**Background**
We build pick-and-place machines, lease them to packaging plants and pay for their repairs ourselves. Each machine has several horizontal axes. We need a compact AC servo motor to drive them, 1,500 a year.

**Goals**
- 0.9 Nm continuously at 4,000 rpm (0.38 kW) in air up to 40 °C, and 3.6 Nm peak.
- 200 N across the middle of the shaft end and 80 N along it, either way. Bearing life of 20,000 hours at full speed under both.
- The amplifier must know the rotor's angle as soon as it is switched on.
- A damaged cable can be changed with the motor on the machine, without setting the feedback again.
- Sealed to IP65 against washing and dust.
- Works cost of €300, with at most €80,000 for tooling.

**Constraints**
- Mounting: spigot 80 j6, 3 mm high, and four M6 screws on a 100 mm circle, driven from the motor's side.
- Shaft end: 14 k6 x 30 mm from the mounting face, with a 5 x 5 x 20 mm key and an M5 thread in its end. Our hubs seat on a shoulder in the plane of the mounting face.
- Room: 195 mm behind the mounting face and 100 x 100 mm across. The side where the cables leave is free.
- An M5 thread in the middle of the rear end carries a cable clip.
- Mass up to 4 kg.
- Amplifier: three-phase sine from a 325 V DC link, 3 A continuous and 10 A peak. It accepts the common kinds of rotor feedback and has a 24 V over-temperature input.
- Cables: our power cable is 11 mm thick, with three phases and earth at 1.5 mm². Our signal cable is 7.2 mm thick, with four pairs. Both are screened.
- The axes need not hold with the power off.

# The design

**What the shaft and the amplifier ask for**

Rated output is 0.9 Nm x 419 rad/s = 377 W. The peak of 3.6 Nm sizes the torque path, and 200 N on the shaft end sizes the bearings. Nothing has to hold with the power off, so I leave out a brake.

The magnets decide the length. Ferrite is cheaper, but at about 0.4 T against 1.24 T for neodymium it needs some 140 mm of stack where neodymium needs 45 mm. Even if the body grew to the full 100 mm, the stack would still be about 94 mm and the motor about 222 mm behind its face. The limit is 195 mm, so I pay for neodymium.

I choose six poles and 18 slots. Nine coils each span three slots, a full pole pitch. Tooth coils on nine slots would shorten the 20 mm end turns, but their winding factor of 0.866 gives less torque per ampere for the same turns, and I have the length. Each coil has 54 turns of 0.63 mm wire, and three in series make a phase. With an estimated 0.52 mWb a pole and 0.96 for the skew, a phase gives 4.44 x 200 Hz x 162 x 0.52 mWb x 0.96 = 72 V at rated speed. That is 124 V between lines, where the link can supply 230 V. It also means about 0.5 Nm per ampere: 1.9 A rated with friction, and 7.3 A peak.

The teeth are 3.6 mm wide and the yoke 5.2 mm. Half a pole's flux puts 0.26 mWb / (5.2 x 45 mm) = 1.1 T in the yoke, and about 1.6 T in the middle tooth. Each pole is a row of three magnets, stepped by 6.7°. Cogging repeats every 20°, so three steps of a third cancel its main wave. Glass tape holds the magnets at 39 mm, 0.5 mm clear of the bore.

**Fitting two bearings and a sensor into the length**

For feedback I weigh an absolute optical encoder against a resolver. Both give the angle at switch-on, but an encoder puts electronics beside a hot winding. A resolver is only iron and copper, so I take a frameless one, 37 mm across.

The rear bearing could sit behind the end turns, which would add about 14 mm to body and shaft. Instead, the carrier's 36 mm boss reaches 10.7 mm into them. The front bearing can't do the same: its boss is 48 mm across and the laced end turns leave 42.2 mm inside.

The bearings stand 94 mm apart and the load acts 31 mm in front of the first. The front bearing carries 200 x 125 / 94 = 266 N and the rear one 66 N. A 6203 in front is the fixed bearing, held by shoulders and circlips. A 6001 floats at the rear under a wave washer of 100 N, which exceeds the 80 N axial load, so the shaft never floats. The front bearing then sees up to 180 N axially, an equivalent load of about 480 N. With 9.5 kN of rating, (9,500 / 480)³ million turns is about 32,000 hours at 4,000 rpm.

The shaft is C45, turned and ground. At the 13.5 mm undercut in the hub's corner, 200 N x 15 mm gives 12 MPa in bending, and 3.6 Nm gives 7 MPa in shear. Tripled by keyway and notches, that is under 60 MPa combined, where C45 bears some 250 MPa in fatigue. The core is 0.01 to 0.04 mm tight on its 18 mm seat. At the loosest, with half the fit lost to roughness, about 20 MPa over 45 mm of that seat, with a friction of 0.1, still holds some 45 Nm.

**A steel stack in an aluminium body**

An aluminium body keeps the mass down and carries heat to the flange. A pressure-die-cast body would put much of the €80,000 into one die. An extruded 6063 profile, sawn to 161 mm and bored from both ends, needs only a simple die. It is 82 mm square and leaves 5 mm of wall round the stack.

The stack is shrunk in 0.09 mm tight. Aluminium outgrows steel by 0.8 µm per kelvin across 72 mm, so the grip is gone near 130 °C. Two 3 mm pins therefore hold the stack at any heat: one in a notch of the sheets takes the torque, at most 14 MPa in shear, and one in front stops it sliding out.

The mounting screws lie on a 50 mm radius, under the profile's corners at 51.75 mm. I mill the front corners away over 51.5 mm, so that screws and key get in from behind.

Flange and carrier are gravity die castings in A356 with six ribs each, since these dies are affordable at 1,500 a year. Their registers are turned, because they centre the rotor in the stator and in the resolver's 0.3 mm gap. The cover is laser-cut plate. The sheets, 135,000 a year of each kind, justify stamping dies. Liners, wedges, separators and gasket are cut on cheap steel-rule dies. Balancing plates, resolver spacer and clamps are turned from bar. Bearings, resolver, seals, plugs and glands are bought.

**Cables that come off on the machine**

Cables spliced to the winding would cost less, but every torn cable would then have to be cut off and crimped on again at the machine. I put plugs in a chamber behind the carrier, under a cover with four screws. Phases, resolver and thermostat each have their own keyed plug, and all three pull out to the rear. The earth core has its own screw on the bare carrier.

The glands sit 19.5 mm either side of the centre. There the wall is 9.6 mm thick on their centre lines and over 5 mm at their sides, against 4 mm in the middle of the top, which gives their 6 mm threads a hold. Two ties keep the cores off the turning nut on the shaft's tail.

An O-ring on the flange, a gasket under the cover, O-rings under the glands and a lip seal on the shaft keep water out. The lip runs at 3.5 m/s on a ground 16.9 mm track, just under the bearing's 17 mm, so the bearing passes over without marking it. Its hardening isn't in the model yet; the shaft's drawing must ask for at least 45 HRC. The rear M5 thread is a closed nut, so it opens no path inward.

**Assembly and service**

The wound stator goes into the warm body from the front, and the carrier follows from the rear with the winding's sockets already in its bracket. The finished rotor, with the flange on it, slides in from the front. Then come resolver, nut, cables and plugs. With direct current locking the rotor, the resolver's stator is turned to zero and clamped. Gasket and cover close the motor.

For new bearings, the resolver comes off first and the rotor leaves through the front. The resolver must then be set again.

**Check against the brief**

- 0.9 Nm at 4,000 rpm: voltage and current met, at 1.9 A of 3 A. Heat is to be tested. Copper loss is about 3 x 1.9² x 2.5 Ω = 27 W, and iron loss comes on top.
- 3.6 Nm peak: met by calculation, at 7.3 A of 10 A.
- Shaft loads and bearing life: met by calculation, about 32,000 hours against 20,000. Grease life is to be tested.
- Angle at switch-on: met. The two-pole resolver's signals repeat only once a turn.
- Mounting, shaft end, rear thread, cables and over-temperature contact: met. Spigot 80 j6 x 3 mm, four 7 mm holes on 100 mm; shaft 14 k6 x 30 mm with 5 x 5 x 20 mm key, M5 and a shoulder level with the mounting face; M5 nut in the cover; glands for 11 and 7.2 mm; thermostat for 145 °C.
- Room: met, with 172.8 of 195 mm behind the face and 88 of 100 mm across.
- Mass: met, at 3.4 of 4 kg.
- IP65: to be tested.
- Cable change on the machine: to be tested. The resolver stays untouched, but the power cores' tie is threaded through the carrier before assembly. A new one must be fished through its two holes, so a releasable tie has to take its place; the model lacks it so far.
- €300 and €80,000: not costed. Extruded body, gravity dies, rule-die films and plain turned parts serve them. Quotes and assembly times must be added up before release.

Some weak spots stay open: as you pay for repairs, you must still say if the first two will do. The front bearing is bonded in, so changing it takes heat. A burnt winding is slow to change: both pins must be drilled out and the body warmed before the stack comes free. The stack may be at most 0.5 mm too long, or the front pin won't go in, so it is built to length within half a sheet.

design.py (build123d, millimetres) builds the pieces and their assembly, and ends with product, the parts list, where each made piece names the folder of its shop programs. Its other words: bodies: what moves as one, the first standing still; joins: how the copies of a body hold; joints: a tree, each at 0 in the pose drawn; cables: drawn only; order: each copy with the way it comes from, and how far; show: about six seconds of the product at work; stands: false if it is held, hung or bolted down; mounted: what a wall, door or bench holds; in_place: wound, tied or threaded where it sits; yearly: how many are made in a year; spec: the ratings, loads, sizes and flows of such a product; drives: what moves each axis; tools: tool points with their payload; tolerances: datums, sizes and fits that matter, by piece. Part 1 of 2:

FILE: design.py
"""Brushless AC servo motor, frame 82: 0.9 Nm at 4000 rpm, six poles, resolver, two fixed cables.

Pieces are built along z. A station is a distance along the shaft from the housing's rear end;
across the shaft, y is up and x points to the signal gland's side.
"""

from math import ceil, cos, radians, sin, tan

from build123d import *


# Ratings: Nm, rpm, N
RATED_TORQUE, PEAK_TORQUE, RATED_RPM = 0.9, 3.6, 4000
RADIAL_LOAD, AXIAL_LOAD = 200, 80

# Threads: pitch and clearance hole by diameter
PITCH = {3: 0.5, 4: 0.7, 5: 0.8, 8: 1, 16: 1.5, 20: 1.5}
CLEARANCE = {3: 3.4, 4: 4.5, 5: 5.5}
LEAD_IN = 0.5
EDGE = 0.3

# Housing
BODY = 82
BODY_CORNER_D = 103.5
HOUSING_L = 161
RELIEF_L, RELIEF_EDGE, RELIEF_R = 51.5, 28, 9
GLAND_AT, GLAND_SIDE = 17.5, 19.5
GLAND_HOLE_DEPTH = 14
CHAMBER_D, CHAMBER_L = 74, 40
CARRIER_SEAT_D = 70
STATOR_SEAT_D = 72
FRONT_BORE_D = 74
MOUTH_D, MOUTH_L = 76, 2.8  # a 20 degree ramp for the flange's O-ring
SEAT_RELIEF_W = 2
WINDING_ROOM_D, WINDING_ROOM = 73, (50, 71)  # about 3 mm of air round the rear end turns
CHANNEL_W = 11  # takes an ear of the carrier

# Screw circles: diameter, first angle, depth of thread
COVER_PCD, COVER_ANGLE, COVER_THREAD = 85, 30, 5
FLANGE_PCD, FLANGE_ANGLE, FLANGE_THREAD = 88, 33, 10
CARRIER_PCD, CARRIER_THREAD = 84, 12.3
EAR_ANGLES = (45, 135, 228, 315)  # one ear is out of step, so the carrier goes in one way only
DOWEL_D, DOWEL_L, DOWEL_ANGLE = 3, 8, 57
DOWEL_TIGHT_D, DOWEL_SLIP_D, DOWEL_DEPTH = 2.97, 3.2, 5  # in the flange, in the housing

# Cover
COVER_T = 3
COVER_HEAD_D, COVER_SINK_D = 5.6, 6.3  # ISO 7046 M3 in an ISO 15065 countersink
COVER_SCREW_L, COVER_SCREW_HEAD = 8, (COVER_SINK_D - 3) / 2
COVER_HOLE = 5.2
GASKET_T, GASKET_FITTED = 1, 0.8  # 50 Shore A, squeezed by a fifth
COVER_NUT_THREAD, COVER_NUT_THREAD_L = 5, 7  # a closed nut behind the central hole
COVER_NUT_SEAT_D, COVER_NUT_SEAT_DEPTH = 8.7, 2

# Flange: IEC 60072 FF100, spigot 80 j6
FLANGE, FLANGE_CORNER_D, FLANGE_T = 88, 115, 8
MOUNT_PCD, MOUNT_ANGLE, MOUNT_HOLE = 100, 45, 7
WASHER_SEAT_D, WASHER_SEAT_DEPTH = 13, 0.3
SPIGOT_D, SPIGOT_H, SPIGOT_RECESS_D = 80, 3, 72
RECESS_DEPTH = 2  # under the mounting face and the shaft's shoulder, so that a hub runs free
REGISTER_L = 8
FRONT_BOSS_D, FRONT_BOSS_L = 48, 18.5
HEAD_BORE_D, HEAD_BORE_DEPTH = 7.5, 4.4
O_RING_BORE, O_RING_CORD = 69, 2
O_GROOVE_D, O_GROOVE_W, O_RING_Z = 71, 2.7, -4.4  # stretches the ring by 3 %
SEAL_D, SEAL_W, SEAL_SEAT_DEPTH = 30, 5, 5.3
SEAL_STOP_D, SEAL_STOP_T = 26.5, 1.2
FRONT_BEARING_Z, BEARING_STOP_D = -14, 34  # its inner face, from the flange's back
FIT_PLAY = 0.01  # off the diameter of a register: the middle of h6, in an H7 bore
SEAL_FIT = 0.2  # the seal's rubber case is larger than its seat

# Cast pockets between the ribs of both end shields
RIBS, DRAFT = 6, 3
POCKET_CORNER_R, POCKET_FLOOR_R = 3, 1
FLANGE_RIB, FLANGE_POCKET_R, FLANGE_POCKET_DEPTH = 4, (25.5, 33), 9
CARRIER_RIB, CARRIER_POCKET_R = 7, (22.5, 32.5)

# Bearings: bore, outside, width, inner ring's outside, outer ring's inside
FRONT_BEARING = (17, 40, 12, 24.4, 24.9)
REAR_BEARING = (12, 28, 8, 17.1, 17.6)
RACEWAY_DEPTH = 0.5
# Only the inner rings are pressed, which leaves 3 to 17 microns of the C3 clearance
FRONT_SEAT_D, REAR_SEAT_D = FRONT_BEARING[1] + 0.02, REAR_BEARING[1] + 0.01  # G6: the fixed bearing is bonded in, the other floats
# Circlips DIN 472 and DIN 471: groove diameter, thickness
BORE_CLIP_D, BORE_CLIP_T = 42.5, 1.75
SHAFT_CLIP_D, SHAFT_CLIP_T = 16.2, 1
CLIP_PLAY = 0.1
WAVE_D, WAVE_BORE, WAVE_T, WAVE_GAP = 27.6, 22, 0.4, 2
PRELOAD = 100  # N, more than the axial load, so the shaft never floats

# Bearing carrier
CARRIER_D, CARRIER_T, CARRIER_RING_L = 73.4, 5, 5
EAR_W = 10.4
RESOLVER_BOSS_D, REAR_BOSS_D, CARRIER_L = 42, 36, 29.5
CARRIER_WALL = (15, 18)
CARRIER_HOLE_D = 21
WEB_PCD = 55
EARTH_ANGLE = 120
PASSAGE_R, PASSAGE_ROOM, PASSAGE_CORNER_R = 32, 2, 2.2  # behind each socket: outer edge, room at its ends
CLAMP_PCD, CLAMP_ANGLES, CLAMP_THREAD = 44, (30, 150, 270), 5.5

# Resolver, size 15
RESOLVER_D, RESOLVER_L, RESOLVER_BORE, RESOLVER_ROTOR_D = 37, 16, 9.52, 20
RESOLVER_PROUD, RESOLVER_PLAY = 2, 0.04
RESOLVER_KEY = (2, 8, 1.2)  # DIN 6885 A: width, length, depth in the shaft
SPANNER_SLOT, SPANNER_ANGLE = (3, 1.8, 1.8), 120  # two in its stator's rim: width, depth, length
SPACER_D, SPACER_BORE = 16, 12.1
CLAMP_D, CLAMP_T, CLAMP_HUB_D, CLAMP_HUB_L = 10, 1.5, 6.6, RESOLVER_PROUD - 0.25

# Stator
SHEET_T, SHEETS = 0.5, 90
SHRINK_FIT = 0.09  # tight until the housing reaches 130 C; the pins hold at any heat
STACK_AT, STACK_L = 74, SHEETS * SHEET_T
STATOR_D, STATOR_BORE = STATOR_SEAT_D + SHRINK_FIT, 40
SLOTS, TOOTH_W = 18, 3.6
SLOT_TOP, SLOT_FLOOR, SLOT_MOUTH = 21, 30.8, 2
SLOT_TOP_R, SLOT_FLOOR_R = 0.3, 1.5
# One pin, under the rating label, runs in the stack's notch; another stands in front of the stack
PIN_D, PIN_L, PIN_TIGHT_D, PIN_SUNK, PIN_PLAY = 3, 6, 2.97, 0.2, 0.1
KEY_PIN_AT, KEY_PIN_ANGLE = 113, 90
STACK_PLAY = 0.5  # in front of the stack, which is built to its length within half a sheet
NOTCH_W, NOTCH_DEPTH = PIN_D + PIN_PLAY, 1.5
LINER_T, LINER_TIP, LINER_L = 0.25, SLOT_TOP + SLOT_TOP_R, 50
WEDGE_T, WEDGE_FOLD_R, WEDGE_TIP = 0.25, 0.5, LINER_TIP + 3.3  # a U whose legs lap the liner by 3
FILM_PLAY = 0.02
LAMINATE = "PET"
SLOT_PITCH = 360 / SLOTS

# Winding: nine coils of 54 turns, each over three slots, three in series to a phase
COILS, COIL_SPAN = 9, 3 * SLOT_PITCH
COIL_STRAIGHT = LINER_L + 1
RISER, ARCH_H = 3, 11
# End turn, from the slot to its crown: turn of the arch, radii of the outer leg, radii of the inner leg, width
ARCH = [(0, (25.5, 32.5), (21.8, 28.6), 5.2),
        (20, (28.2, 33.4), (21.8, 27.3), 5.8),
        (40, (27.8, 33.3), (21.8, 27.2), 6.2),
        (60, (27.9, 33.3), (21.8, 27.3), 6.4),
        (76, (28.3, 33.5), (22.3, 27.8), 6.4),
        (90, (25.2, 31), (25.2, 31), 6.4)]
CROWN = COIL_STRAIGHT / 2 + RISER + ARCH_H + ARCH[-1][3] / 2
FIRST_CROWN_ANGLE = 70
# Where two phases cross, a separator lies between them: radius of its inner face, heights over the coil's straight
SEPARATOR_W, SEPARATOR_T, SEPARATOR_CORNER_R = 11.6, 0.25, 2.5
SEPARATOR_R, SEPARATOR_Z = 27.33, (6, 16.5)
LACE_D, LACE_R, LACE_Z = 0.7, (21.8, 33.3), SEPARATOR_Z
THERMOSTAT, THERMOSTAT_ANGLE = (5.4, 13.5, 2.4), FIRST_CROWN_ANGLE + 9
SLEEVE_T, SLEEVE_LAP = 0.5, 3
SPLICE_D, SPLICE_L = 3.6, 9
CROWN_PART_R = 28

# Rotor
POLES, ROWS = 6, 3
CORE_D, CORE_BORE = 33, 18
CORE_HOLE_D, CORE_HOLE_PCD = 3, 25.5
CORE_RIB_W, CORE_RIB_H = 2, 0.7
MAGNET_W, MAGNET_D, GLUE_GAP = 14.5, 38.5, 0.03
ROW_L, SKEW_STEP = STACK_L / ROWS, SLOT_PITCH / ROWS
MAGNET_L = ROW_L - 0.4  # clears the ribs of the next row
ROTOR_D = 39
PLATE_D, PLATE_T, PLATE_BORE = 38, 4, CORE_BORE - 0.01  # tighter than the core, as brass grows more with heat

# Shaft: end 14 k6 x 30 with a DIN 6885 A key and a DIN 332 thread
END_D, END_L = 14, 30
END_THREAD, END_THREAD_L = 5, 12.5
END_CENTRE_D, TAIL_CENTRE_D = 7, 3  # 60 degree centres
KEY_W, KEY_L, KEYWAY_DEPTH = 5, 20, 3
KEY_FIT = 0.03  # P9
COLLAR_D, REAR_SHOULDER_D = 22, 16
CLIP_LAND = 1.3
TRACK_D = FRONT_BEARING[0] - 0.1  # h11: the bearing passes over the seal's track without touching it
SHOULDER_D, RAMP_L = 16.1, 1.5  # a hub bears on this face; the seal rides up the 15 degree ramp behind it
TAIL_THREAD, TAIL_AT = 8, 22.5
BEARING_FIT, RESOLVER_FIT = 0.01, -0.02
CORE_FIT = 0.04  # the top of s6, in the H7 bores of core and plates
UNDERCUT_W, UNDERCUT_DEPTH = 1.5, 0.25

# Plug bracket: a flat arc on the carrier's rear face
BRACKET_T, BRACKET_R, BRACKET_ARC = 1.2, (21, 36.3), (200, 384)
BRACKET_PCD, BRACKET_ANGLES, BRACKET_THREAD = 60, (210, 330), 5.8
# Sockets. below, above: lengths from the bracket's rear face; plug: its height over the socket; from_front: it snaps in from the winding's side
POWER_SOCKET = dict(angle=240, radius=27.5, poles=3, pitch=4.2, width=14.6, depth=7.4, below=9, above=10, plug=8, from_front=True)
THERMOSTAT_SOCKET = dict(angle=300, radius=27.5, poles=2, pitch=3, width=8.6, depth=6.4, below=5, above=10, plug=8, from_front=True)
SIGNAL_SOCKET = dict(angle=0, radius=28.3, poles=6, pitch=2, width=14.6, depth=6.4, below=5, above=10, plug=8, from_front=False)
SOCKETS = (POWER_SOCKET, THERMOSTAT_SOCKET, SIGNAL_SOCKET)
WINDOW_PLAY, SOCKET_BARB, SOCKET_RIM = 0.4, 0.8, 1.2
CATCH_W, CATCH_H = 3, 0.7
FORK_W = 12.4  # lets the resolver's leads into their window from the side
LUG_T, LUG_REACH, LUG_H = 0.8, 7.5, 4.6
LOCK_WASHER_T = 0.5

# Glands. cap_z: the cap's foot, its spanner flats from and to, its top; turned: how body and cap stand when tight
POWER_GLAND = dict(thread=20, flats=23, corners=24.2, hexagon=5.5, cable=11,
                   cap=23.2, cap_flats=23, lugs=25.2, cap_z=(6.4, 9, 14, 18), mouth=15.4, dome=3.6, turned=(-12, -18))
SIGNAL_GLAND = dict(thread=16, flats=18, corners=19, hexagon=5, cable=7.2,
                    cap=17.4, cap_flats=18, lugs=19.4, cap_z=(5.8, 8.3, 13, 16.6), mouth=10.8, dome=3.2, turned=(-20, -30))
GLAND_FINGERS = 10
GLAND_THREAD_L, GLAND_RING_CORD, GLAND_GROOVE_DEPTH = 6, 1, 0.78

# Leads
CORE_WIRE, PHASE_WIRE, LINK_WIRE, SIGNAL_WIRE, SLEEVED_WIRE = 2.4, 1.5, 1.2, 1, 1.6
# Where a coil's wire ends leave its rear end turn: degrees from the crown, radius
COIL_START, COIL_FINISH = (14, 23.8), (-14, 29.6)
# The stator's leads lie round the carrier's boss: station, radius of each
PHASE_LANES, THERMOSTAT_LANES = (47.6, (23.8, 25.7, 27.6)), (48.6, (32, 33.9))
# The cores lie along the chamber's wall
POWER_LANES = ((-1.2, 1.2, 8.3), (1.2, 1.2, 5.8), (0, 3.3, 3.3))  # in their tie: outward from its middle, off the carrier; station of the turn
POWER_RUN = (16, -11.7)  # y where the cores meet the carrier and where they leave it
EARTH_LOOP, EARTH_BACK_AT = ((-8, 5), (6, 16)), 27  # x and station of its corners; station where it turns into the lug
SIGNAL_LANE, SIGNAL_LANE_PITCH, SIGNAL_LANE_AT = 20, 1.1, 2.3
SIGNAL_RUN = (20, 14, 11.5)  # y where the cores come side by side, of their tie, and where they part
# Two ties keep the cores off the resolver's nut: one through the carrier's web, one round the signal cores
TIE_W, TIE_T, TIE_HEAD = 2.5, 1, (4.6, 4.6, 3.8)
TIE_ANGLE, TIE_HOLE, TIE_SPAN = 180, 3.3, 5.9
POWER_BUNDLE_H = 4.6
RESOLVER_LOOP = (14.5, 21.9, 26, 42.5)  # radii of the way out and the way down, stations of both turns
# The cables outside: height over the gland's seat, lean toward the flange
POWER_STUB = [(20, 0), (31, 1.2), (46, 3), (61, 5.6), (79, 9.3)]
SIGNAL_STUB = [(18, 0), (26, 1.4), (37, 5.8), (48, 12.3), (60, 21.5), (77, 36)]

# Labels
LABEL_T, LABEL_R = 0.1, 2
RATING_LABEL, RATING_LABEL_AT = (56, 30), 90.5
WARNING_LABEL, WARNING_LABEL_AT = (28, 27), 145

# Stations
AXIS_HEIGHT = FLANGE / 2
CARRIER_AT = CHAMBER_L - CARRIER_T
BRACKET_AT = CARRIER_AT - BRACKET_T
RESOLVER_AT = CARRIER_AT - RESOLVER_PROUD
RESOLVER_KEY_AT = RESOLVER_AT + RESOLVER_L / 2
WAVE_AT = CARRIER_AT + CARRIER_WALL[1]
REAR_BEARING_AT = WAVE_AT + WAVE_GAP
SPACER_AT = RESOLVER_AT + RESOLVER_L
SPACER_L = REAR_BEARING_AT - SPACER_AT
STACK_MIDDLE, STACK_END = STACK_AT + STACK_L / 2, STACK_AT + STACK_L
REAR_CROWN_AT = STACK_MIDDLE - CROWN
FRONT_BEARING_AT = HOUSING_L + FRONT_BEARING_Z
SHAFT_CLIP_AT = FRONT_BEARING_AT + FRONT_BEARING[2]
TRACK_AT = SHAFT_CLIP_AT + SHAFT_CLIP_T + CLIP_PLAY + CLIP_LAND
FACE_AT = HOUSING_L + FLANGE_T
SEAL_AT = FACE_AT - RECESS_DEPTH - SEAL_SEAT_DEPTH
TIP_AT = FACE_AT + END_L
KEY_AT = FACE_AT + END_L / 2
COVER_AT = -GASKET_FITTED - COVER_T
STATOR_PINS = [(KEY_PIN_AT, KEY_PIN_ANGLE), (STACK_END + STACK_PLAY + PIN_D / 2, KEY_PIN_ANGLE + 180)]

UP = (Align.CENTER, Align.CENTER, Align.MIN)
REARWARD, UPWARD = Rot(X=180), Rot(X=-90)
QUARTERS = (0, 90, 180, 270)


def polar(radius, angle):
    return radius * cos(radians(angle)), radius * sin(radians(angle))


def chamfered(corners):
    """A turned outline of (diameter, z); a third number chamfers that square corner."""
    sign = lambda v: (v > 0) - (v < 0)
    outline = []
    for k, (d, z, *size) in enumerate(corners):
        if size:
            for near in (corners[k - 1], corners[(k + 1) % len(corners)]):
                outline.append((d + 2 * size[0] * sign(near[0] - d), z + size[0] * sign(near[1] - z)))
        else:
            outline.append((d, z))
    return outline


def half_section(corners):
    """The face that is revolved about z."""
    with BuildSketch(Plane.XZ) as section:
        with BuildLine():
            Polyline([(d / 2, z) for d, z in chamfered(corners)], close=True)
        make_face()
    return section.sketch


def ring_section(bore, outside, length, inner_edge=0, outer_edge=0):
    inner, outer = [inner_edge] * bool(inner_edge), [outer_edge] * bool(outer_edge)
    return half_section([(bore, 0, *inner), (outside, 0, *outer), (outside, length, *outer), (bore, length, *inner)])


def clipped_square(width, corner_d):
    with BuildSketch() as outline:
        Rectangle(width, width)
        Circle(corner_d / 2, mode=Mode.INTERSECT)
    return outline.sketch


def eared_circle(diameter, ear_w):
    """A circle with four ears round the carrier's screws."""
    with BuildSketch() as outline:
        Circle(diameter / 2)
        for angle in EAR_ANGLES:
            with Locations(polar(CARRIER_PCD / 4, angle)):
                SlotCenterToCenter(CARRIER_PCD / 2, ear_w, rotation=angle)
        fillet([v for v in outline.vertices() if abs(Vector(v).length - diameter / 2) < 0.01 and min(abs(v.X), abs(v.Y)) > 1], 3.5)
    return outline.sketch


def drill_depth(size, thread_depth):
    return thread_depth + 2 * PITCH[size]


def tapped_hole(size, depth):
    """A blind tapped hole at each current location."""
    CounterSinkHole(size / 2, size / 2 + 0.2, depth, counter_sink_angle=90)
    Hole((size - PITCH[size]) / 2, drill_depth(size, depth))


def pocket_outline(rib, radii, inset):
    """The room between two ribs of an end shield."""
    with BuildSketch() as outline:
        Circle(radii[1] - inset)
        Circle(radii[0] + inset, mode=Mode.SUBTRACT)
        Polygon((0, 0), polar(BODY, -180 / RIBS), polar(BODY, 180 / RIBS), align=None, mode=Mode.INTERSECT)
        for side in (-1, 1):
            Rectangle(BODY, rib + 2 * inset, rotation=side * 180 / RIBS, mode=Mode.SUBTRACT)
        fillet(outline.vertices(), POCKET_CORNER_R - inset)
    return outline.sketch


def cast_pocket(rib, radii, depth, over=0.5):
    """A drafted pocket from z = 0 down; it starts a little over its mouth."""
    slope = tan(radians(DRAFT))
    with BuildPart() as pocket:
        loft([Pos(Z=over) * pocket_outline(rib, radii, -over * slope), Pos(Z=-depth) * pocket_outline(rib, radii, depth * slope)], ruled=True)
        fillet(pocket.edges().group_by(Axis.Z)[0], POCKET_FLOOR_R)
    return pocket.part


# ---------------------------------------------------------------- frame

HOUSING_BORE = [
    (CHAMBER_D + 2 * LEAD_IN, 0), (CHAMBER_D, LEAD_IN), (CHAMBER_D, CHAMBER_L),
    (CARRIER_SEAT_D + 2 * LEAD_IN, CHAMBER_L), (CARRIER_SEAT_D, CHAMBER_L + LEAD_IN),
    (CARRIER_SEAT_D, WINDING_ROOM[0]), (WINDING_ROOM_D, WINDING_ROOM[0]),
    (WINDING_ROOM_D, WINDING_ROOM[1]), (CARRIER_SEAT_D, WINDING_ROOM[1]), (CARRIER_SEAT_D, STACK_AT),
    (STATOR_SEAT_D + 1, STACK_AT), (STATOR_SEAT_D + 1, STACK_AT + SEAT_RELIEF_W), (STATOR_SEAT_D, STACK_AT + SEAT_RELIEF_W),
    (STATOR_SEAT_D, STACK_END + 1), (FRONT_BORE_D, STACK_END + 4),
    (FRONT_BORE_D, HOUSING_L - MOUTH_L), (MOUTH_D, HOUSING_L)]


def make_housing():
    with BuildPart() as housing:
        extrude(clipped_square(BODY, BODY_CORNER_D), amount=HOUSING_L)
        revolve(half_section([(0, 0), *HOUSING_BORE, (0, HOUSING_L)]), axis=Axis.Z, mode=Mode.SUBTRACT)
        # Room for the heads of the mounting screws
        with BuildSketch(Plane.XY.offset(HOUSING_L)):
            with GridLocations(2 * RELIEF_EDGE + BODY, 2 * RELIEF_EDGE + BODY, 2, 2):
                RectangleRounded(BODY, BODY, RELIEF_R)
        extrude(amount=-RELIEF_L, mode=Mode.SUBTRACT)
        # Channels for the carrier's ears
        extrude(eared_circle(CHAMBER_D - 0.2, CHANNEL_W), amount=CHAMBER_L, dir=(0, 0, 1), mode=Mode.SUBTRACT)
        with Locations(Plane.XY.offset(HOUSING_L)):
            with PolarLocations(FLANGE_PCD / 2, 4, FLANGE_ANGLE):
                tapped_hole(4, FLANGE_THREAD)
            with Locations(polar(FLANGE_PCD / 2, DOWEL_ANGLE)):
                CounterSinkHole(DOWEL_SLIP_D / 2, DOWEL_SLIP_D / 2 + EDGE, DOWEL_DEPTH, counter_sink_angle=90)
        with Locations([Pos(*polar(COVER_PCD / 2, COVER_ANGLE + turn)) * REARWARD for turn in QUARTERS]):
            tapped_hole(3, COVER_THREAD)
        with Locations([Pos(*polar(CARRIER_PCD / 2, angle), CHAMBER_L) * REARWARD for angle in EAR_ANGLES]):
            tapped_hole(5, CARRIER_THREAD)
        with Locations([Pos(*polar(BODY / 2, angle), at) * Rot(Z=angle) * Rot(Y=90) for at, angle in STATOR_PINS]):
            Hole(PIN_TIGHT_D / 2, PIN_L)
        # Gland threads M20 x 1.5 and M16 x 1.5
        for side, gland in ((-1, POWER_GLAND), (1, SIGNAL_GLAND)):
            with Locations(Pos(side * GLAND_SIDE, BODY / 2, GLAND_AT) * UPWARD):
                Hole(gland["thread"] / 2, GLAND_HOLE_DEPTH)
    return housing.part


FRONT_SEAT_END = FRONT_BEARING_Z + FRONT_BEARING[2]
BORE_CLIP_GROOVE = (FRONT_BEARING_Z - BORE_CLIP_T - CLIP_PLAY, FRONT_BEARING_Z)
O_GROOVE = (O_RING_Z - O_GROOVE_W / 2, O_RING_Z + O_GROOVE_W / 2)
REGISTER_D = FRONT_BORE_D - FIT_PLAY
RECESS_Z, SEAL_Z = FLANGE_T - RECESS_DEPTH, SEAL_AT - HOUSING_L
RECESS_FLOOR_D = SPIGOT_RECESS_D - 2 * (SPIGOT_H + RECESS_DEPTH)
BEARING_STOP = [(FRONT_SEAT_D, FRONT_SEAT_END), (BEARING_STOP_D, FRONT_SEAT_END), (BEARING_STOP_D, SEAL_Z - SEAL_STOP_T), (SEAL_STOP_D, SEAL_Z - SEAL_STOP_T)]
SEAL_SEAT = [(SEAL_STOP_D, SEAL_Z), (SEAL_D, SEAL_Z), (SEAL_D, RECESS_Z - 1), (SEAL_D + 0.8, RECESS_Z)]


def make_flange():
    seat, top = FRONT_SEAT_D, FLANGE_T + SPIGOT_H
    with BuildPart() as flange:
        extrude(clipped_square(FLANGE, FLANGE_CORNER_D), amount=FLANGE_T)
        chamfer(flange.edges().filter_by(Plane.XY), EDGE)
        # Bearing boss, register with its O-ring groove, and spigot
        revolve(half_section([
            (0, -FRONT_BOSS_L), (FRONT_BOSS_D, -FRONT_BOSS_L, LEAD_IN), (FRONT_BOSS_D, -REGISTER_L),
            (REGISTER_D, -REGISTER_L, LEAD_IN), (REGISTER_D, O_GROOVE[0]), (O_GROOVE_D, O_GROOVE[0]), (O_GROOVE_D, O_GROOVE[1]),
            (REGISTER_D, O_GROOVE[1]), (REGISTER_D, 1), (SPIGOT_D, 1), (SPIGOT_D, top, LEAD_IN), (0, top)]), axis=Axis.Z)
        # Circlip groove, bearing seat, the seal's seat with its stop, and the recess
        revolve(half_section([
            (0, -FRONT_BOSS_L), (seat + 2 * LEAD_IN, -FRONT_BOSS_L), (seat, LEAD_IN - FRONT_BOSS_L),
            (seat, BORE_CLIP_GROOVE[0]), (BORE_CLIP_D, BORE_CLIP_GROOVE[0]), (BORE_CLIP_D, BORE_CLIP_GROOVE[1]), (seat, BORE_CLIP_GROOVE[1]),
            *BEARING_STOP, *SEAL_SEAT, (RECESS_FLOOR_D, RECESS_Z), (SPIGOT_RECESS_D, top), (0, top)]), axis=Axis.Z, mode=Mode.SUBTRACT)
        pocket = cast_pocket(FLANGE_RIB, FLANGE_POCKET_R, FLANGE_POCKET_DEPTH)
        with Locations(Pos(Z=-REGISTER_L) * REARWARD):
            with PolarLocations(0, RIBS):
                add(pocket, mode=Mode.SUBTRACT)
        with Locations(REARWARD):
            with PolarLocations(MOUNT_PCD / 2, 4, MOUNT_ANGLE):
                CounterBoreHole(MOUNT_HOLE / 2, WASHER_SEAT_D / 2, WASHER_SEAT_DEPTH, FLANGE_T)
            with Locations(polar(FLANGE_PCD / 2, -DOWEL_ANGLE)):
                Hole(DOWEL_TIGHT_D / 2, FLANGE_T)
        with Locations(Plane.XY.offset(FLANGE_T)):
            with PolarLocations(FLANGE_PCD / 2, 4, FLANGE_ANGLE):
                CounterBoreHole(CLEARANCE[4] / 2, HEAD_BORE_D / 2, HEAD_BORE_DEPTH, FLANGE_T)
    return flange.part


CARRIER_RING_END = CARRIER_T + CARRIER_RING_L
RESOLVER_DEPTH = RESOLVER_L - RESOLVER_PROUD
RESOLVER_SEAT_D = RESOLVER_D + RESOLVER_PLAY
TIE_RADII = [(WEB_PCD + side * TIE_SPAN) / 2 for side in (-1, 1)]
CARRIER_OUTSIDE = [
    (CARRIER_SEAT_D - FIT_PLAY, CARRIER_T), (CARRIER_SEAT_D - FIT_PLAY, CARRIER_RING_END, LEAD_IN),
    (RESOLVER_BOSS_D, CARRIER_RING_END), (RESOLVER_BOSS_D, CARRIER_WALL[1] - 1),
    (REAR_BOSS_D, CARRIER_WALL[1] + 2), (REAR_BOSS_D, CARRIER_L, LEAD_IN)]
CARRIER_BORE = [
    (RESOLVER_SEAT_D + 2 * LEAD_IN, 0), (RESOLVER_SEAT_D, LEAD_IN), (RESOLVER_SEAT_D, RESOLVER_DEPTH),
    (RESOLVER_D - 4, RESOLVER_DEPTH), (RESOLVER_D - 4, CARRIER_WALL[0]), (CARRIER_HOLE_D, CARRIER_WALL[0]),
    (CARRIER_HOLE_D, CARRIER_WALL[1]), (REAR_SEAT_D, CARRIER_WALL[1]), (REAR_SEAT_D, CARRIER_L - 1), (REAR_SEAT_D + 1, CARRIER_L)]


def passage(s):
    """The opening in the carrier behind a socket; the resolver's is deeper, for the turn of its leads."""
    inner = s["radius"] - s["depth"] / 2 - CATCH_H - WINDOW_PLAY if s["from_front"] else RESOLVER_BOSS_D / 2 + 0.2
    with BuildSketch() as outline:
        with Locations(Rot(Z=s["angle"]) * Pos((inner + PASSAGE_R) / 2, 0)):
            RectangleRounded(PASSAGE_R - inner, s["width"] + 2 * PASSAGE_ROOM, PASSAGE_CORNER_R)
    return outline.sketch


def make_carrier():
    with BuildPart() as carrier:
        extrude(eared_circle(CARRIER_D, EAR_W), amount=CARRIER_T, dir=(0, 0, 1))
        revolve(half_section([(0, CARRIER_T), *CARRIER_OUTSIDE, (0, CARRIER_L)]), axis=Axis.Z)
        revolve(half_section([(0, 0), *CARRIER_BORE, (0, CARRIER_L)]), axis=Axis.Z, mode=Mode.SUBTRACT)
        pocket = cast_pocket(CARRIER_RIB, CARRIER_POCKET_R, CARRIER_RING_L)
        with Locations(Pos(Z=CARRIER_RING_END)):
            with PolarLocations(0, RIBS):
                add(pocket, mode=Mode.SUBTRACT)
        with Locations([polar(CARRIER_PCD / 2, angle) for angle in EAR_ANGLES]):
            Hole(CLEARANCE[5] / 2, CARRIER_T)
        for s in SOCKETS:
            extrude(passage(s), amount=CARRIER_RING_END, mode=Mode.SUBTRACT)
        # The power cores' tie passes through the web
        with Locations([polar(radius, TIE_ANGLE) for radius in TIE_RADII]):
            Hole(TIE_HOLE / 2, CARRIER_RING_END)
        # Threads for the bracket, the earth screw and the resolver's clamps
        with Locations([Pos(*polar(BRACKET_PCD / 2, angle)) * REARWARD for angle in BRACKET_ANGLES]):
            tapped_hole(3, BRACKET_THREAD)
        with Locations(polar(WEB_PCD / 2, EARTH_ANGLE)):
            Hole(4 / 2, CARRIER_RING_END)
        with Locations([Pos(*polar(CLAMP_PCD / 2, angle)) * REARWARD for angle in CLAMP_ANGLES]):
            tapped_hole(3, CLAMP_THREAD)
    return carrier.part


def make_cover():
    with BuildPart() as cover:
        extrude(clipped_square(BODY, BODY_CORNER_D), amount=COVER_T)
        chamfer(cover.edges().group_by(Axis.Z)[0], EDGE)
        with Locations([Pos(*polar(COVER_PCD / 2, COVER_ANGLE + turn)) * REARWARD for turn in QUARTERS]):
            CounterSinkHole(CLEARANCE[3] / 2, COVER_SINK_D / 2, COVER_T, counter_sink_angle=90)
        with Locations(REARWARD):
            CounterSinkHole(COVER_HOLE / 2, COVER_HOLE / 2 + 0.2, COVER_T, counter_sink_angle=90)
        with Locations((0, 0, COVER_T)):
            Hole(COVER_NUT_SEAT_D / 2, COVER_NUT_SEAT_DEPTH)
    return cover.part


def make_gasket():
    with BuildPart() as gasket:
        extrude(clipped_square(BODY, BODY_CORNER_D), amount=GASKET_T)
        extrude(eared_circle(CHAMBER_D, CHANNEL_W), amount=GASKET_T, dir=(0, 0, 1), mode=Mode.SUBTRACT)
        with PolarLocations(COVER_PCD / 2, 4, COVER_ANGLE):
            Hole(CLEARANCE[3] / 2, GASKET_T)
    return gasket.part


COVER_NUT_SHANK = COVER_NUT_SEAT_DEPTH - 0.1


def make_cover_nut():
    """Its collar lies on the cover's inner face at z = 0. A screw that is too long bottoms in the nut itself, and can't push it off."""
    shank, collar, barrel, height = COVER_NUT_SEAT_D + 0.05, 11, 7.8, 9.5
    with BuildPart() as nut:
        revolve(half_section([
            (0, -COVER_NUT_SHANK), (shank, -COVER_NUT_SHANK, EDGE), (shank, 0), (collar, 0), (collar, 2.2, EDGE),
            (barrel, 2.2), (barrel, height, LEAD_IN), (0, height)]), axis=Axis.Z)
        with Locations(Pos(Z=-COVER_NUT_SHANK) * REARWARD):
            Hole(COVER_NUT_THREAD / 2, COVER_NUT_THREAD_L)
            Hole((COVER_NUT_THREAD - PITCH[COVER_NUT_THREAD]) / 2, drill_depth(COVER_NUT_THREAD, COVER_NUT_THREAD_L))
    return nut.part


def label(size):
    with BuildPart() as film:
        with BuildSketch():
            RectangleRounded(*size, LABEL_R)
        extrude(amount=LABEL_T)
    return film.part


def make_rating_label():
    return label(RATING_LABEL)


def make_warning_label():
    return label(WARNING_LABEL)


# ---------------------------------------------------------------- stator

def slot_half_width(x, inset=0):
    """The teeth have parallel flanks."""
    half_pitch = radians(SLOT_PITCH / 2)
    return x * tan(half_pitch) - (TOOTH_W / 2 + inset) / cos(half_pitch)


def slot_outline(top, inset, top_r):
    """The slot that lies along +x, from x = top to its floor, less a lining."""
    floor = SLOT_FLOOR - inset
    with BuildSketch() as outline:
        Polygon(*[(x, side * slot_half_width(x, inset)) for x, side in ((top, -1), (floor, -1), (floor, 1), (top, 1))], align=None)
        fillet(outline.vertices().group_by(Axis.X)[-1], SLOT_FLOOR_R - inset)
        if top_r:
            fillet(outline.vertices().group_by(Axis.X)[0], top_r)
    return outline.sketch


def stator_notch():
    with BuildSketch() as outline:
        with Locations(Rot(Z=SLOT_PITCH / 2) * Pos(STATOR_D / 2, 0)):
            RectangleRounded(2 * NOTCH_DEPTH, NOTCH_W, SLOT_TOP_R)
    return outline.sketch


def make_stator_lamination():
    slot = slot_outline(SLOT_TOP, 0, SLOT_TOP_R)
    with BuildPart() as lamination:
        with BuildSketch():
            Circle(STATOR_D / 2)
            Circle(STATOR_BORE / 2, mode=Mode.SUBTRACT)
            with PolarLocations(0, SLOTS):
                add(slot, mode=Mode.SUBTRACT)
            with PolarLocations(SLOT_TOP, SLOTS):
                Rectangle(4, SLOT_MOUTH, mode=Mode.SUBTRACT)
            # The notch, behind a tooth, takes the housing's pin
            add(stator_notch(), mode=Mode.SUBTRACT)
        extrude(amount=SHEET_T)
    return lamination.part


def make_slot_liner():
    with BuildPart() as liner:
        extrude(slot_outline(LINER_TIP, 0, 0), amount=LINER_L / 2, both=True)
        extrude(slot_outline(LINER_TIP - 1, LINER_T, 0), amount=LINER_L / 2, both=True, mode=Mode.SUBTRACT)
    return liner.part


def wedge_outline(inset):
    """The wedge's outside, or a line so far inside it, up to its tips."""
    top = SLOT_TOP + inset
    with BuildSketch() as outline:
        Polygon(*[(x, side * slot_half_width(x, LINER_T + inset)) for x, side in ((top, -1), (WEDGE_TIP, -1), (WEDGE_TIP, 1), (top, 1))], align=None)
        fillet(outline.vertices().group_by(Axis.X)[0], WEDGE_FOLD_R + WEDGE_T - inset)
    return outline.sketch


def make_slot_wedge():
    """Its back closes the slot's mouth and its legs lie inside the liner."""
    with BuildPart() as wedge:
        extrude(wedge_outline(0), amount=LINER_L / 2, both=True)
        extrude(wedge_outline(WEDGE_T), amount=LINER_L / 2, both=True, mode=Mode.SUBTRACT)
    return wedge.part


def make_phase_separator():
    with BuildPart() as separator:
        with BuildSketch():
            RectangleRounded(SEPARATOR_Z[1] - SEPARATOR_Z[0], SEPARATOR_W, SEPARATOR_CORNER_R)
        extrude(amount=SEPARATOR_T)
    return separator.part


def bundle_section(turn, radii, width):
    """The wire bundle where its end turn has gone so far round; the crown lies over +x."""
    angle = -COIL_SPAN / 2 * cos(radians(turn))
    outward, onward = Vector(polar(1, angle)), Vector(polar(1, angle + 90))
    height = COIL_STRAIGHT / 2 + RISER + ARCH_H * sin(radians(turn))
    plane = Plane((0, 0, height), outward, onward * sin(radians(turn)) + Vector(0, 0, cos(radians(turn))))
    with BuildSketch(plane) as section:
        with Locations((sum(radii) / 2, 0)):
            RectangleRounded(radii[1] - radii[0], width, 1.6)
    return section.sketch


def make_coil():
    """One leg of each end turn lies outside the neighbouring coil and the other inside it."""
    side = slot_outline(SLOT_TOP + WEDGE_T + FILM_PLAY, LINER_T + FILM_PLAY, 0.8)
    with BuildSketch() as in_slot:
        add(slot_outline(WEDGE_TIP + FILM_PLAY, LINER_T + FILM_PLAY, 0))
        add(slot_outline(SLOT_TOP + WEDGE_T + FILM_PLAY, LINER_T + WEDGE_T + FILM_PLAY, 0.8))
    legs = [Rot(Z=way * COIL_SPAN / 2) for way in (-1, 1)]
    rising = [bundle_section(turn, outer, width) for turn, outer, _, width in ARCH]
    falling = [bundle_section(180 - turn, inner, width) for turn, _, inner, width in ARCH[-2::-1]]
    with BuildPart() as coil:
        loft(rising + falling)
        for leg, section in zip(legs, (rising[0], falling[-1])):
            loft([Pos(Z=COIL_STRAIGHT / 2) * leg * side, section], ruled=True)
            extrude(leg * in_slot.sketch, amount=COIL_STRAIGHT / 2, dir=(0, 0, 1))
        mirror(about=Plane.XY)
    return coil.part


def make_lacing():
    """A hitch of cord round two crossing end turns and their separator."""
    with BuildPart() as lacing:
        with BuildSketch(Plane.XZ) as loop:
            with Locations((sum(LACE_R) / 2, sum(LACE_Z) / 2)):
                RectangleRounded(LACE_R[1] - LACE_R[0] + 2 * LACE_D, LACE_Z[1] - LACE_Z[0] + 2 * LACE_D, 1.4 + LACE_D)
                RectangleRounded(LACE_R[1] - LACE_R[0], LACE_Z[1] - LACE_Z[0], 1.4, mode=Mode.SUBTRACT)
        extrude(amount=LACE_D / 2, both=True)
    return lacing.part


def make_thermostat():
    with BuildPart() as thermostat:
        Box(*THERMOSTAT, align=UP)
        fillet(thermostat.edges().filter_by(Axis.Y), 1)
    return thermostat.part


def make_thermostat_sleeve():
    """Shut at one end; at the other it laps the sleeves of the leads."""
    width, length, height = THERMOSTAT
    with BuildPart() as sleeve:
        with Locations((0, -length / 2 - SLEEVE_T, 0)):
            Box(width + 2 * SLEEVE_T, length + SLEEVE_T + SLEEVE_LAP, height + 2 * SLEEVE_T, align=(Align.CENTER, Align.MIN, Align.MIN))
        fillet(sleeve.edges().filter_by(Axis.Y), 1 + SLEEVE_T)
        with BuildSketch(Plane.XZ.offset(length / 2)):
            with Locations((0, SLEEVE_T + height / 2)):
                RectangleRounded(width, height, 1)
        extrude(amount=-length - SLEEVE_LAP, mode=Mode.SUBTRACT)
    return sleeve.part


def make_star_splice():
    with BuildPart() as splice:
        Box(SPLICE_D, SPLICE_L, SPLICE_D, align=UP)
        fillet(splice.edges().filter_by(Axis.Y), 1.2)
    return splice.part


# ---------------------------------------------------------------- rotor

CORE_SEAT_AT, COLLAR_AT = STACK_AT - PLATE_T, STACK_END + PLATE_T
REAR_SHOULDER_AT = REAR_BEARING_AT + REAR_BEARING[2]
RESOLVER_SEAT_AT, RESOLVER_SHOULDER_AT = RESOLVER_AT + 1, SPACER_AT + 2
# Ground seats: diameter, first and last station
JOURNALS = dict(
    resolver=(RESOLVER_BORE + RESOLVER_FIT, RESOLVER_SEAT_AT, RESOLVER_SHOULDER_AT),
    rear=(REAR_BEARING[0] + BEARING_FIT, RESOLVER_SHOULDER_AT, REAR_SHOULDER_AT),
    core=(CORE_BORE + CORE_FIT, CORE_SEAT_AT, COLLAR_AT),
    front=(FRONT_BEARING[0] + BEARING_FIT, FRONT_BEARING_AT, TRACK_AT),
    track=(TRACK_D, TRACK_AT, FACE_AT),
    end=(END_D + BEARING_FIT, FACE_AT, TIP_AT))
# Undercuts, the thread's relief and the circlip's groove: diameter, first station, width
SHAFT_GROOVES = [
    (TAIL_THREAD - 1.5, RESOLVER_SEAT_AT - UNDERCUT_W, UNDERCUT_W),
    *[(JOURNALS[name][0] - 2 * UNDERCUT_DEPTH, JOURNALS[name][2] - UNDERCUT_W, UNDERCUT_W) for name in ("resolver", "rear", "core")],
    *[(JOURNALS[name][0] - 2 * UNDERCUT_DEPTH, JOURNALS[name][1], UNDERCUT_W) for name in ("front", "end")],
    (SHAFT_CLIP_D, SHAFT_CLIP_AT, SHAFT_CLIP_T + CLIP_PLAY)]
# Both keyways lie in line: station, height of the floor, length, width
KEYWAYS = [(KEY_AT, END_D / 2 - KEYWAY_DEPTH, KEY_L, KEY_W - KEY_FIT),
           (RESOLVER_KEY_AT, JOURNALS["resolver"][0] / 2 - RESOLVER_KEY[2], RESOLVER_KEY[1], RESOLVER_KEY[0] - KEY_FIT)]


def shaft_outline(stock=0):
    """From tail to tip; stock is left on the diameter of the ground seats."""
    resolver, rear, core, front, track, end = (JOURNALS[name][0] + stock for name in JOURNALS)
    edge = EDGE + stock / 2
    return [
        (0, TAIL_AT), (TAIL_THREAD, TAIL_AT, 0.7), (TAIL_THREAD, RESOLVER_SEAT_AT),
        (resolver, RESOLVER_SEAT_AT, edge), (resolver, RESOLVER_SHOULDER_AT),
        (rear, RESOLVER_SHOULDER_AT, edge), (rear, REAR_SHOULDER_AT),
        (REAR_SHOULDER_D, REAR_SHOULDER_AT, EDGE), (REAR_SHOULDER_D, CORE_SEAT_AT - 2), (core, CORE_SEAT_AT + stock), (core, COLLAR_AT),
        (COLLAR_D, COLLAR_AT, EDGE), (COLLAR_D, FRONT_BEARING_AT, EDGE), (front, FRONT_BEARING_AT), (front, TRACK_AT - 0.2),
        (track, TRACK_AT), (track, FACE_AT - RAMP_L * (track - SHOULDER_D) / (TRACK_D - SHOULDER_D)), (SHOULDER_D, FACE_AT),
        (end, FACE_AT), (end, TIP_AT, LEAD_IN + stock / 2), (0, TIP_AT)]


def make_shaft():
    """Its z is the station."""
    with BuildPart() as shaft:
        revolve(half_section(shaft_outline()), axis=Axis.Z)
        for d, at, width in SHAFT_GROOVES:
            revolve(Pos(Z=at) * ring_section(d, COLLAR_D + 1, width), axis=Axis.Z, mode=Mode.SUBTRACT)
        for at, floor, length, width in KEYWAYS:
            with BuildSketch(Plane((0, floor, at), (0, 0, 1), (0, 1, 0))):
                SlotOverall(length, width)
            extrude(amount=width, mode=Mode.SUBTRACT)
        with Locations((0, 0, TIP_AT)):
            CounterSinkHole(END_THREAD / 2, END_CENTRE_D / 2, END_THREAD_L, counter_sink_angle=60)
            Hole((END_THREAD - PITCH[END_THREAD]) / 2, drill_depth(END_THREAD, END_THREAD_L))
        revolve(half_section([(0, TAIL_AT), (TAIL_CENTRE_D, TAIL_AT), (0, TAIL_AT + TAIL_CENTRE_D / 2 / tan(radians(30)))]), axis=Axis.Z, mode=Mode.SUBTRACT)
    return shaft.part


def make_rotor_lamination():
    with BuildPart() as lamination:
        with BuildSketch():
            Circle(CORE_D / 2)
            # The ribs space the magnets
            with PolarLocations(CORE_D / 2, POLES, 180 / POLES):
                RectangleRounded(2 * CORE_RIB_H, CORE_RIB_W, 0.3)
            Circle(CORE_BORE / 2, mode=Mode.SUBTRACT)
            with PolarLocations(CORE_HOLE_PCD / 2, POLES):
                Circle(CORE_HOLE_D / 2, mode=Mode.SUBTRACT)
        extrude(amount=SHEET_T)
    return lamination.part


def make_magnet():
    with BuildPart() as magnet:
        with BuildSketch():
            Circle(MAGNET_D / 2)
            Circle(CORE_D / 2 + GLUE_GAP, mode=Mode.SUBTRACT)
            Rectangle(MAGNET_D, MAGNET_W, align=(Align.MIN, Align.CENTER), mode=Mode.INTERSECT)
        extrude(amount=MAGNET_L / 2, both=True)
    return magnet.part


def make_bandage():
    with BuildPart() as bandage:
        revolve(ring_section(MAGNET_D, ROTOR_D, STACK_L), axis=Axis.Z)
    return bandage.part


def make_balancing_plate():
    with BuildPart() as plate:
        revolve(ring_section(PLATE_BORE, PLATE_D, PLATE_T, EDGE, EDGE), axis=Axis.Z)
    return plate.part


def parallel_key(width, length):
    with BuildPart() as key:
        with BuildSketch():
            SlotOverall(length, width)
        extrude(amount=width)
        chamfer(key.edges().filter_by(Plane.XY), 0.2)
    return key.part


def make_key():
    return parallel_key(KEY_W, KEY_L)


def make_resolver_key():
    return parallel_key(*RESOLVER_KEY[:2])


# ---------------------------------------------------------------- bearings and seals

def ball_track(bearing, play):
    """The row of balls, as a ring that dips into the inner raceway."""
    ball = (bearing[1] - bearing[3]) / 3
    with BuildSketch(Plane.XZ) as section:
        with Locations(((bearing[3] + ball) / 2 - RACEWAY_DEPTH, bearing[2] / 2)):
            Circle(ball / 2 - play)
    return section.sketch


def inner_ring(bearing):
    with BuildPart() as ring:
        revolve(ring_section(bearing[0], bearing[3], bearing[2]), axis=Axis.Z)
        revolve(ball_track(bearing, 0), axis=Axis.Z, mode=Mode.SUBTRACT)
    return ring.part


def outer_ring(bearing):
    """With its balls and seals."""
    with BuildPart() as ring:
        revolve(ring_section(bearing[4], bearing[1], bearing[2], outer_edge=EDGE), axis=Axis.Z)
        revolve(ball_track(bearing, 0.03), axis=Axis.Z)
    return ring.part


def make_front_inner_ring():
    return inner_ring(FRONT_BEARING)


def make_front_outer_ring():
    return outer_ring(FRONT_BEARING)


def make_rear_inner_ring():
    return inner_ring(REAR_BEARING)


def make_rear_outer_ring():
    return outer_ring(REAR_BEARING)


def make_bore_circlip():
    with BuildPart() as clip:
        with BuildSketch():
            Circle(BORE_CLIP_D / 2)
            with Locations((0.8, 0)):
                Circle(BORE_CLIP_D / 2 - 3.1, mode=Mode.SUBTRACT)
            with PolarLocations(BORE_CLIP_D / 2 - 3.5, 2, -18, 72):
                Circle(2.2)
                Circle(1.25, mode=Mode.SUBTRACT)
            Rectangle(BORE_CLIP_D, 7, align=(Align.MIN, Align.CENTER), mode=Mode.SUBTRACT)
        extrude(amount=BORE_CLIP_T)
    return clip.part

def make_shaft_circlip():
    with BuildPart() as clip:
        with BuildSketch():
            with Locations((-0.5, 0)):
                Circle(SHAFT_CLIP_D / 2 + 1.7)
            with PolarLocations(SHAFT_CLIP_D / 2 + 2, 2, -16, 64):
                Circle(1.7)
                Circle(0.85, mode=Mode.SUBTRACT)
            Circle(SHAFT_CLIP_D / 2, mode=Mode.SUBTRACT)
            Rectangle(SHAFT_CLIP_D, 1.4, align=(Align.MIN, Align.CENTER), mode=Mode.SUBTRACT)
        extrude(amount=SHAFT_CLIP_T)
    return clip.part


def make_wave_washer():
    """Three waves, drawn 0.1 into the carrier and the bearing that they push apart."""
    waves, steps, swing = 3, 12, (WAVE_GAP + 0.2 - WAVE_T) / 2
    with BuildPart() as washer:
        for wave in range(waves):
            for k in range(steps + 1):
                with BuildSketch(Plane.XZ.rotated((0, 0, 360 / waves * (wave + k / steps)))):
                    with Locations(((WAVE_D + WAVE_BORE) / 4, WAVE_GAP / 2 + swing * cos(radians(360 * k / steps)))):
                        Rectangle((WAVE_D - WAVE_BORE) / 2, WAVE_T)
            loft()
    return washer.part


def make_shaft_seal():
    """Its closed back, at z = 0, goes in first. The open side faces out, so that oil and water press the lip on. Both lips are drawn 0.1 into the shaft."""
    lip, web = TRACK_D - 0.2, 1.4
    with BuildPart() as seal:
        revolve(half_section([
            (lip, 0), (SEAL_D + SEAL_FIT, 0, LEAD_IN), (SEAL_D + SEAL_FIT, SEAL_W, EDGE), (SEAL_D - 3, SEAL_W), (SEAL_D - 3, web),
            (lip + 4.2, web), (lip + 4.2, SEAL_W - 0.8), (lip + 1.6, SEAL_W - 0.8), (lip, SEAL_W - 1.6), (lip + 2, web), (lip, 0.4)]), axis=Axis.Z)
    return seal.part


def o_ring(bore, cord):
    with BuildPart() as ring:
        Torus((bore + cord) / 2, cord / 2)
    return ring.part


def make_flange_o_ring():
    """As stretched over its groove."""
    return o_ring(O_GROOVE_D, O_RING_CORD)


# ---------------------------------------------------------------- resolver and plugs

def make_resolver_stator():
    """Sensing core at the rear, ring of the rotary transformer in front. A pin spanner turns it by the slots in its rim."""
    bore = RESOLVER_ROTOR_D + 0.6
    with BuildPart() as stator:
        revolve(half_section([
            (bore + 3, 0), (RESOLVER_D, 0, EDGE), (RESOLVER_D, RESOLVER_L, LEAD_IN), (bore, RESOLVER_L), (bore, 10),
            (bore + 3, 10), (bore + 3, 7.5), (bore, 7.5), (bore, 2.5), (bore + 3, 2.5)]), axis=Axis.Z)
        width, depth, length = SPANNER_SLOT
        with PolarLocations(RESOLVER_D / 2, 2, SPANNER_ANGLE):
            Box(2 * depth, width, length, align=UP, mode=Mode.SUBTRACT)
    return stator.part


def make_resolver_rotor():
    outside = RESOLVER_ROTOR_D
    with BuildPart() as rotor:
        revolve(half_section([
            (RESOLVER_BORE, 0, EDGE), (outside - 6, 0), (outside - 6, 0.8), (outside - 2, 0.8), (outside - 2, 2.5), (outside, 2.5),
            (outside, 7.5), (outside - 2, 7.5), (outside - 2, 9), (outside - 6, 9), (outside - 6, 10), (outside, 10), (outside, 11.5),
            (outside - 2, 11.5), (outside - 2, 14.5), (outside, 14.5), (outside, RESOLVER_L), (RESOLVER_BORE, RESOLVER_L, EDGE)]), axis=Axis.Z)
        # Keyway
        Box(RESOLVER_KEY[0] + 0.02, RESOLVER_BORE / 2 + 1, RESOLVER_L, align=(Align.CENTER, Align.MIN, Align.MIN), mode=Mode.SUBTRACT)
    return rotor.part


def make_resolver_spacer():
    """The nut clamps the resolver's rotor, this spacer and the rear bearing against the shaft's shoulder."""
    with BuildPart() as spacer:
        revolve(ring_section(SPACER_BORE, SPACER_D, SPACER_L, EDGE, EDGE), axis=Axis.Z)
    return spacer.part


def make_resolver_clamp():
    """The hub is shorter than the resolver stands proud, so the rim presses on the resolver and the hub's far edge is its heel."""
    with BuildPart() as clamp:
        revolve(half_section([
            (CLEARANCE[3], -CLAMP_T), (CLAMP_D, -CLAMP_T), (CLAMP_D, 0), (CLAMP_HUB_D, 0),
            (CLAMP_HUB_D, CLAMP_HUB_L, EDGE), (CLEARANCE[3], CLAMP_HUB_L)]), axis=Axis.Z)
    return clamp.part


def bracket_outline():
    first, last = BRACKET_ARC
    with BuildSketch() as outline:
        Circle(BRACKET_R[1])
        Circle(BRACKET_R[0], mode=Mode.SUBTRACT)
        Polygon((0, 0), *[polar(BODY, angle) for angle in (last, (first + last) / 2 + 180, first)], align=None, mode=Mode.SUBTRACT)
        fillet(outline.vertices(), 1.5)
        # Room for the hubs of the resolver's clamps
        with Locations([polar(CLAMP_PCD / 2, angle) for angle in CLAMP_ANGLES]):
            Circle(CLAMP_HUB_D / 2 + 0.7, mode=Mode.SUBTRACT)
        # A window for each socket, with a notch that passes its catch or its leads
        for s in SOCKETS:
            with Locations(Rot(Z=s["angle"]) * Pos(s["radius"], 0)):
                Rectangle(s["depth"] + WINDOW_PLAY, s["width"] + WINDOW_PLAY, mode=Mode.SUBTRACT)
                notch = (s["depth"] / 2 + CATCH_H + WINDOW_PLAY / 2, CATCH_W + WINDOW_PLAY) if s["from_front"] else (s["radius"], FORK_W)
                Rectangle(*notch, align=(Align.MAX, Align.CENTER), mode=Mode.SUBTRACT)
    return outline.sketch


def make_plug_bracket():
    with BuildPart() as bracket:
        extrude(bracket_outline(), amount=BRACKET_T, dir=(0, 0, 1))
        with Locations([polar(BRACKET_PCD / 2, angle) for angle in BRACKET_ANGLES]):
            Hole(CLEARANCE[3] / 2, BRACKET_T)
    return bracket.part


def keyed_outline(width, depth):
    """One corner is cut off, so a plug goes in one way only."""
    with BuildSketch() as outline:
        Rectangle(width, depth)
        chamfer(outline.vertices().sort_by_distance((width, depth, 0))[0], 1.5)
    return outline.sketch


def socket(s):
    """The bracket lies under z = 0, between the rim and two barbs."""
    width, depth, below, above = s["width"], s["depth"], s["below"], s["above"]
    rim_z, barb_z, ramp = (-BRACKET_T - SOCKET_RIM, 0, 3) if s["from_front"] else (0, -BRACKET_T, -3)
    with BuildPart() as body:
        with Locations((0, 0, -below)):
            Box(width, depth, below + above, align=UP)
        with Locations((0, 0, rim_z)):
            Box(width + 2 * SOCKET_RIM, depth - 2, SOCKET_RIM, align=UP)
        with BuildSketch(Plane.XZ):
            Polygon((-width / 2, barb_z + ramp), (width / 2, barb_z + ramp),
                    (width / 2 + SOCKET_BARB, barb_z), (-width / 2 - SOCKET_BARB, barb_z), align=None)
        extrude(amount=2, both=True)
        # Catch for the plug's latch
        with BuildSketch(Plane.YZ):
            Polygon((depth / 2, above - 3), (depth / 2 + CATCH_H, above - 3), (depth / 2, above - 0.5), align=None)
        extrude(amount=CATCH_W / 2, both=True)
        extrude(Pos(Z=above) * keyed_outline(width - 2, depth - 2), amount=above - 2, dir=(0, 0, -1), mode=Mode.SUBTRACT)
        chamfer(body.faces().sort_by(Axis.Z)[-1].inner_wires()[0].edges(), EDGE)
    return body.part


def plug(s):
    """Its shoulder lies on the socket at z = 0."""
    width, depth, above, height = s["width"], s["depth"], s["above"], s["plug"]
    with BuildPart() as body:
        extrude(keyed_outline(width - 2.2, depth - 2.2), amount=above - 2.5, dir=(0, 0, -1))
        Box(width - 0.8, depth - 0.8, height, align=UP)
        # Latch
        with BuildSketch(Plane.YZ):
            Polygon((depth / 2 - 1, 4), (depth / 2 + 0.8, 4), (depth / 2 + 0.8, -3), (depth / 2 + 0.1, -3), (depth / 2 + 0.9, -5),
                    (depth / 2 + 1.7, -5), (depth / 2 + 1.7, height), (depth / 2 + 0.8, height), (depth / 2 + 0.8, 5.2), (depth / 2 - 1, 5.2), align=None)
        extrude(amount=1.8, both=True)
    return body.part


def make_power_socket():
    return socket(POWER_SOCKET)


def make_signal_socket():
    return socket(SIGNAL_SOCKET)


def make_thermostat_socket():
    return socket(THERMOSTAT_SOCKET)


def make_power_plug():
    return plug(POWER_SOCKET)


def make_signal_plug():
    return plug(SIGNAL_SOCKET)


def make_thermostat_plug():
    return plug(THERMOSTAT_SOCKET)


def make_earth_lug():
    """Ring terminal with its barrel turned up."""
    with BuildPart() as lug:
        with BuildSketch():
            Circle(4)
            Rectangle(LUG_REACH, 4, align=(Align.MIN, Align.CENTER))
            Circle(4.3 / 2, mode=Mode.SUBTRACT)
        extrude(amount=LUG_T)
        with Locations((LUG_REACH, 0)):
            Cylinder(2.1, LUG_H, align=UP)
    return lug.part


def cable_tie(width, height, top_r):
    """Drawn tight round an opening that rises from z = 0, with its head on top and its tail cut off."""
    with BuildPart() as tie:
        with BuildSketch(Plane.XZ) as band:
            Rectangle(width, height, align=(Align.CENTER, Align.MIN))
            fillet(band.vertices().group_by(Axis.Y)[-1], top_r)
            opening = fillet(band.vertices().group_by(Axis.Y)[0], TIE_T / 2)
            offset(amount=TIE_T)
            add(opening, mode=Mode.SUBTRACT)
        extrude(amount=TIE_W / 2, both=True)
        with Locations((0, 0, height + TIE_T / 2)):
            Box(*TIE_HEAD, align=UP)
    return tie.part


def make_power_tie():
    return cable_tie(TIE_SPAN - TIE_T, CARRIER_T + POWER_BUNDLE_H, CORE_WIRE - 0.2)


def make_signal_tie():
    """It gathers eight cores, which are drawn side by side."""
    return cable_tie(8 * SIGNAL_LANE_PITCH, SIGNAL_LANE_PITCH, SIGNAL_WIRE / 2)


# ---------------------------------------------------------------- glands

def gland_hexagon(flats, corners):
    with BuildSketch() as outline:
        RegularPolygon(flats / 2, 6, major_radius=False)
        Circle(corners / 2, mode=Mode.INTERSECT)
    return outline.sketch


def gland_body(g):
    thread, neck = g["thread"], g["cap_z"][2] - 1.5
    with BuildPart() as body:
        extrude(gland_hexagon(g["flats"], g["corners"]), amount=g["hexagon"])
        chamfer(body.edges().group_by(Axis.Z)[-1], EDGE)
        revolve(half_section([(0, -GLAND_THREAD_L), (thread, -GLAND_THREAD_L, LEAD_IN), (thread, 1), (thread - 1, 1), (thread - 1, neck), (0, neck)]), axis=Axis.Z)
        revolve(ring_section(thread - 0.8, thread + 1.7, GLAND_GROOVE_DEPTH), axis=Axis.Z, mode=Mode.SUBTRACT)
        with Locations((0, 0, neck)):
            CounterBoreHole(g["cable"] / 2 + 0.5, g["mouth"] / 2 + 0.4, neck - 1, neck + GLAND_THREAD_L)
    return body.part


def gland_cap(g):
    foot, lugs_from, lugs_to, top = g["cap_z"]
    with BuildPart() as cap:
        # The spanner flats run out into the dome
        extrude(Pos(Z=lugs_from) * gland_hexagon(g["cap_flats"], g["lugs"]), amount=top - lugs_from)
        revolve(half_section([
            (0, lugs_from), (g["lugs"] + 1, lugs_from), (g["lugs"] + 1, lugs_to - 0.9), (g["cap"] - 2, lugs_to + 0.6),
            (0, lugs_to + 0.6)]), axis=Axis.Z, mode=Mode.INTERSECT)
        with BuildSketch(Plane.XZ) as section:
            with Locations((0, foot)):
                Rectangle(g["cap"] / 2, top - foot, align=Align.MIN)
            chamfer(section.vertices().group_by(Axis.X)[-1].sort_by(Axis.Y)[0], LEAD_IN)
            fillet(section.vertices().group_by(Axis.X)[-1].sort_by(Axis.Y)[-1], g["dome"])
        revolve(axis=Axis.Z)
        revolve(half_section([
            (0, foot), (g["thread"] - 1, foot), (g["thread"] - 1, lugs_to), (g["mouth"] + 0.8, lugs_to),
            (g["mouth"] + 0.8, top - 1.5), (g["mouth"], top - 1), (g["mouth"], top), (0, top)]), axis=Axis.Z, mode=Mode.SUBTRACT)
    return cap.part
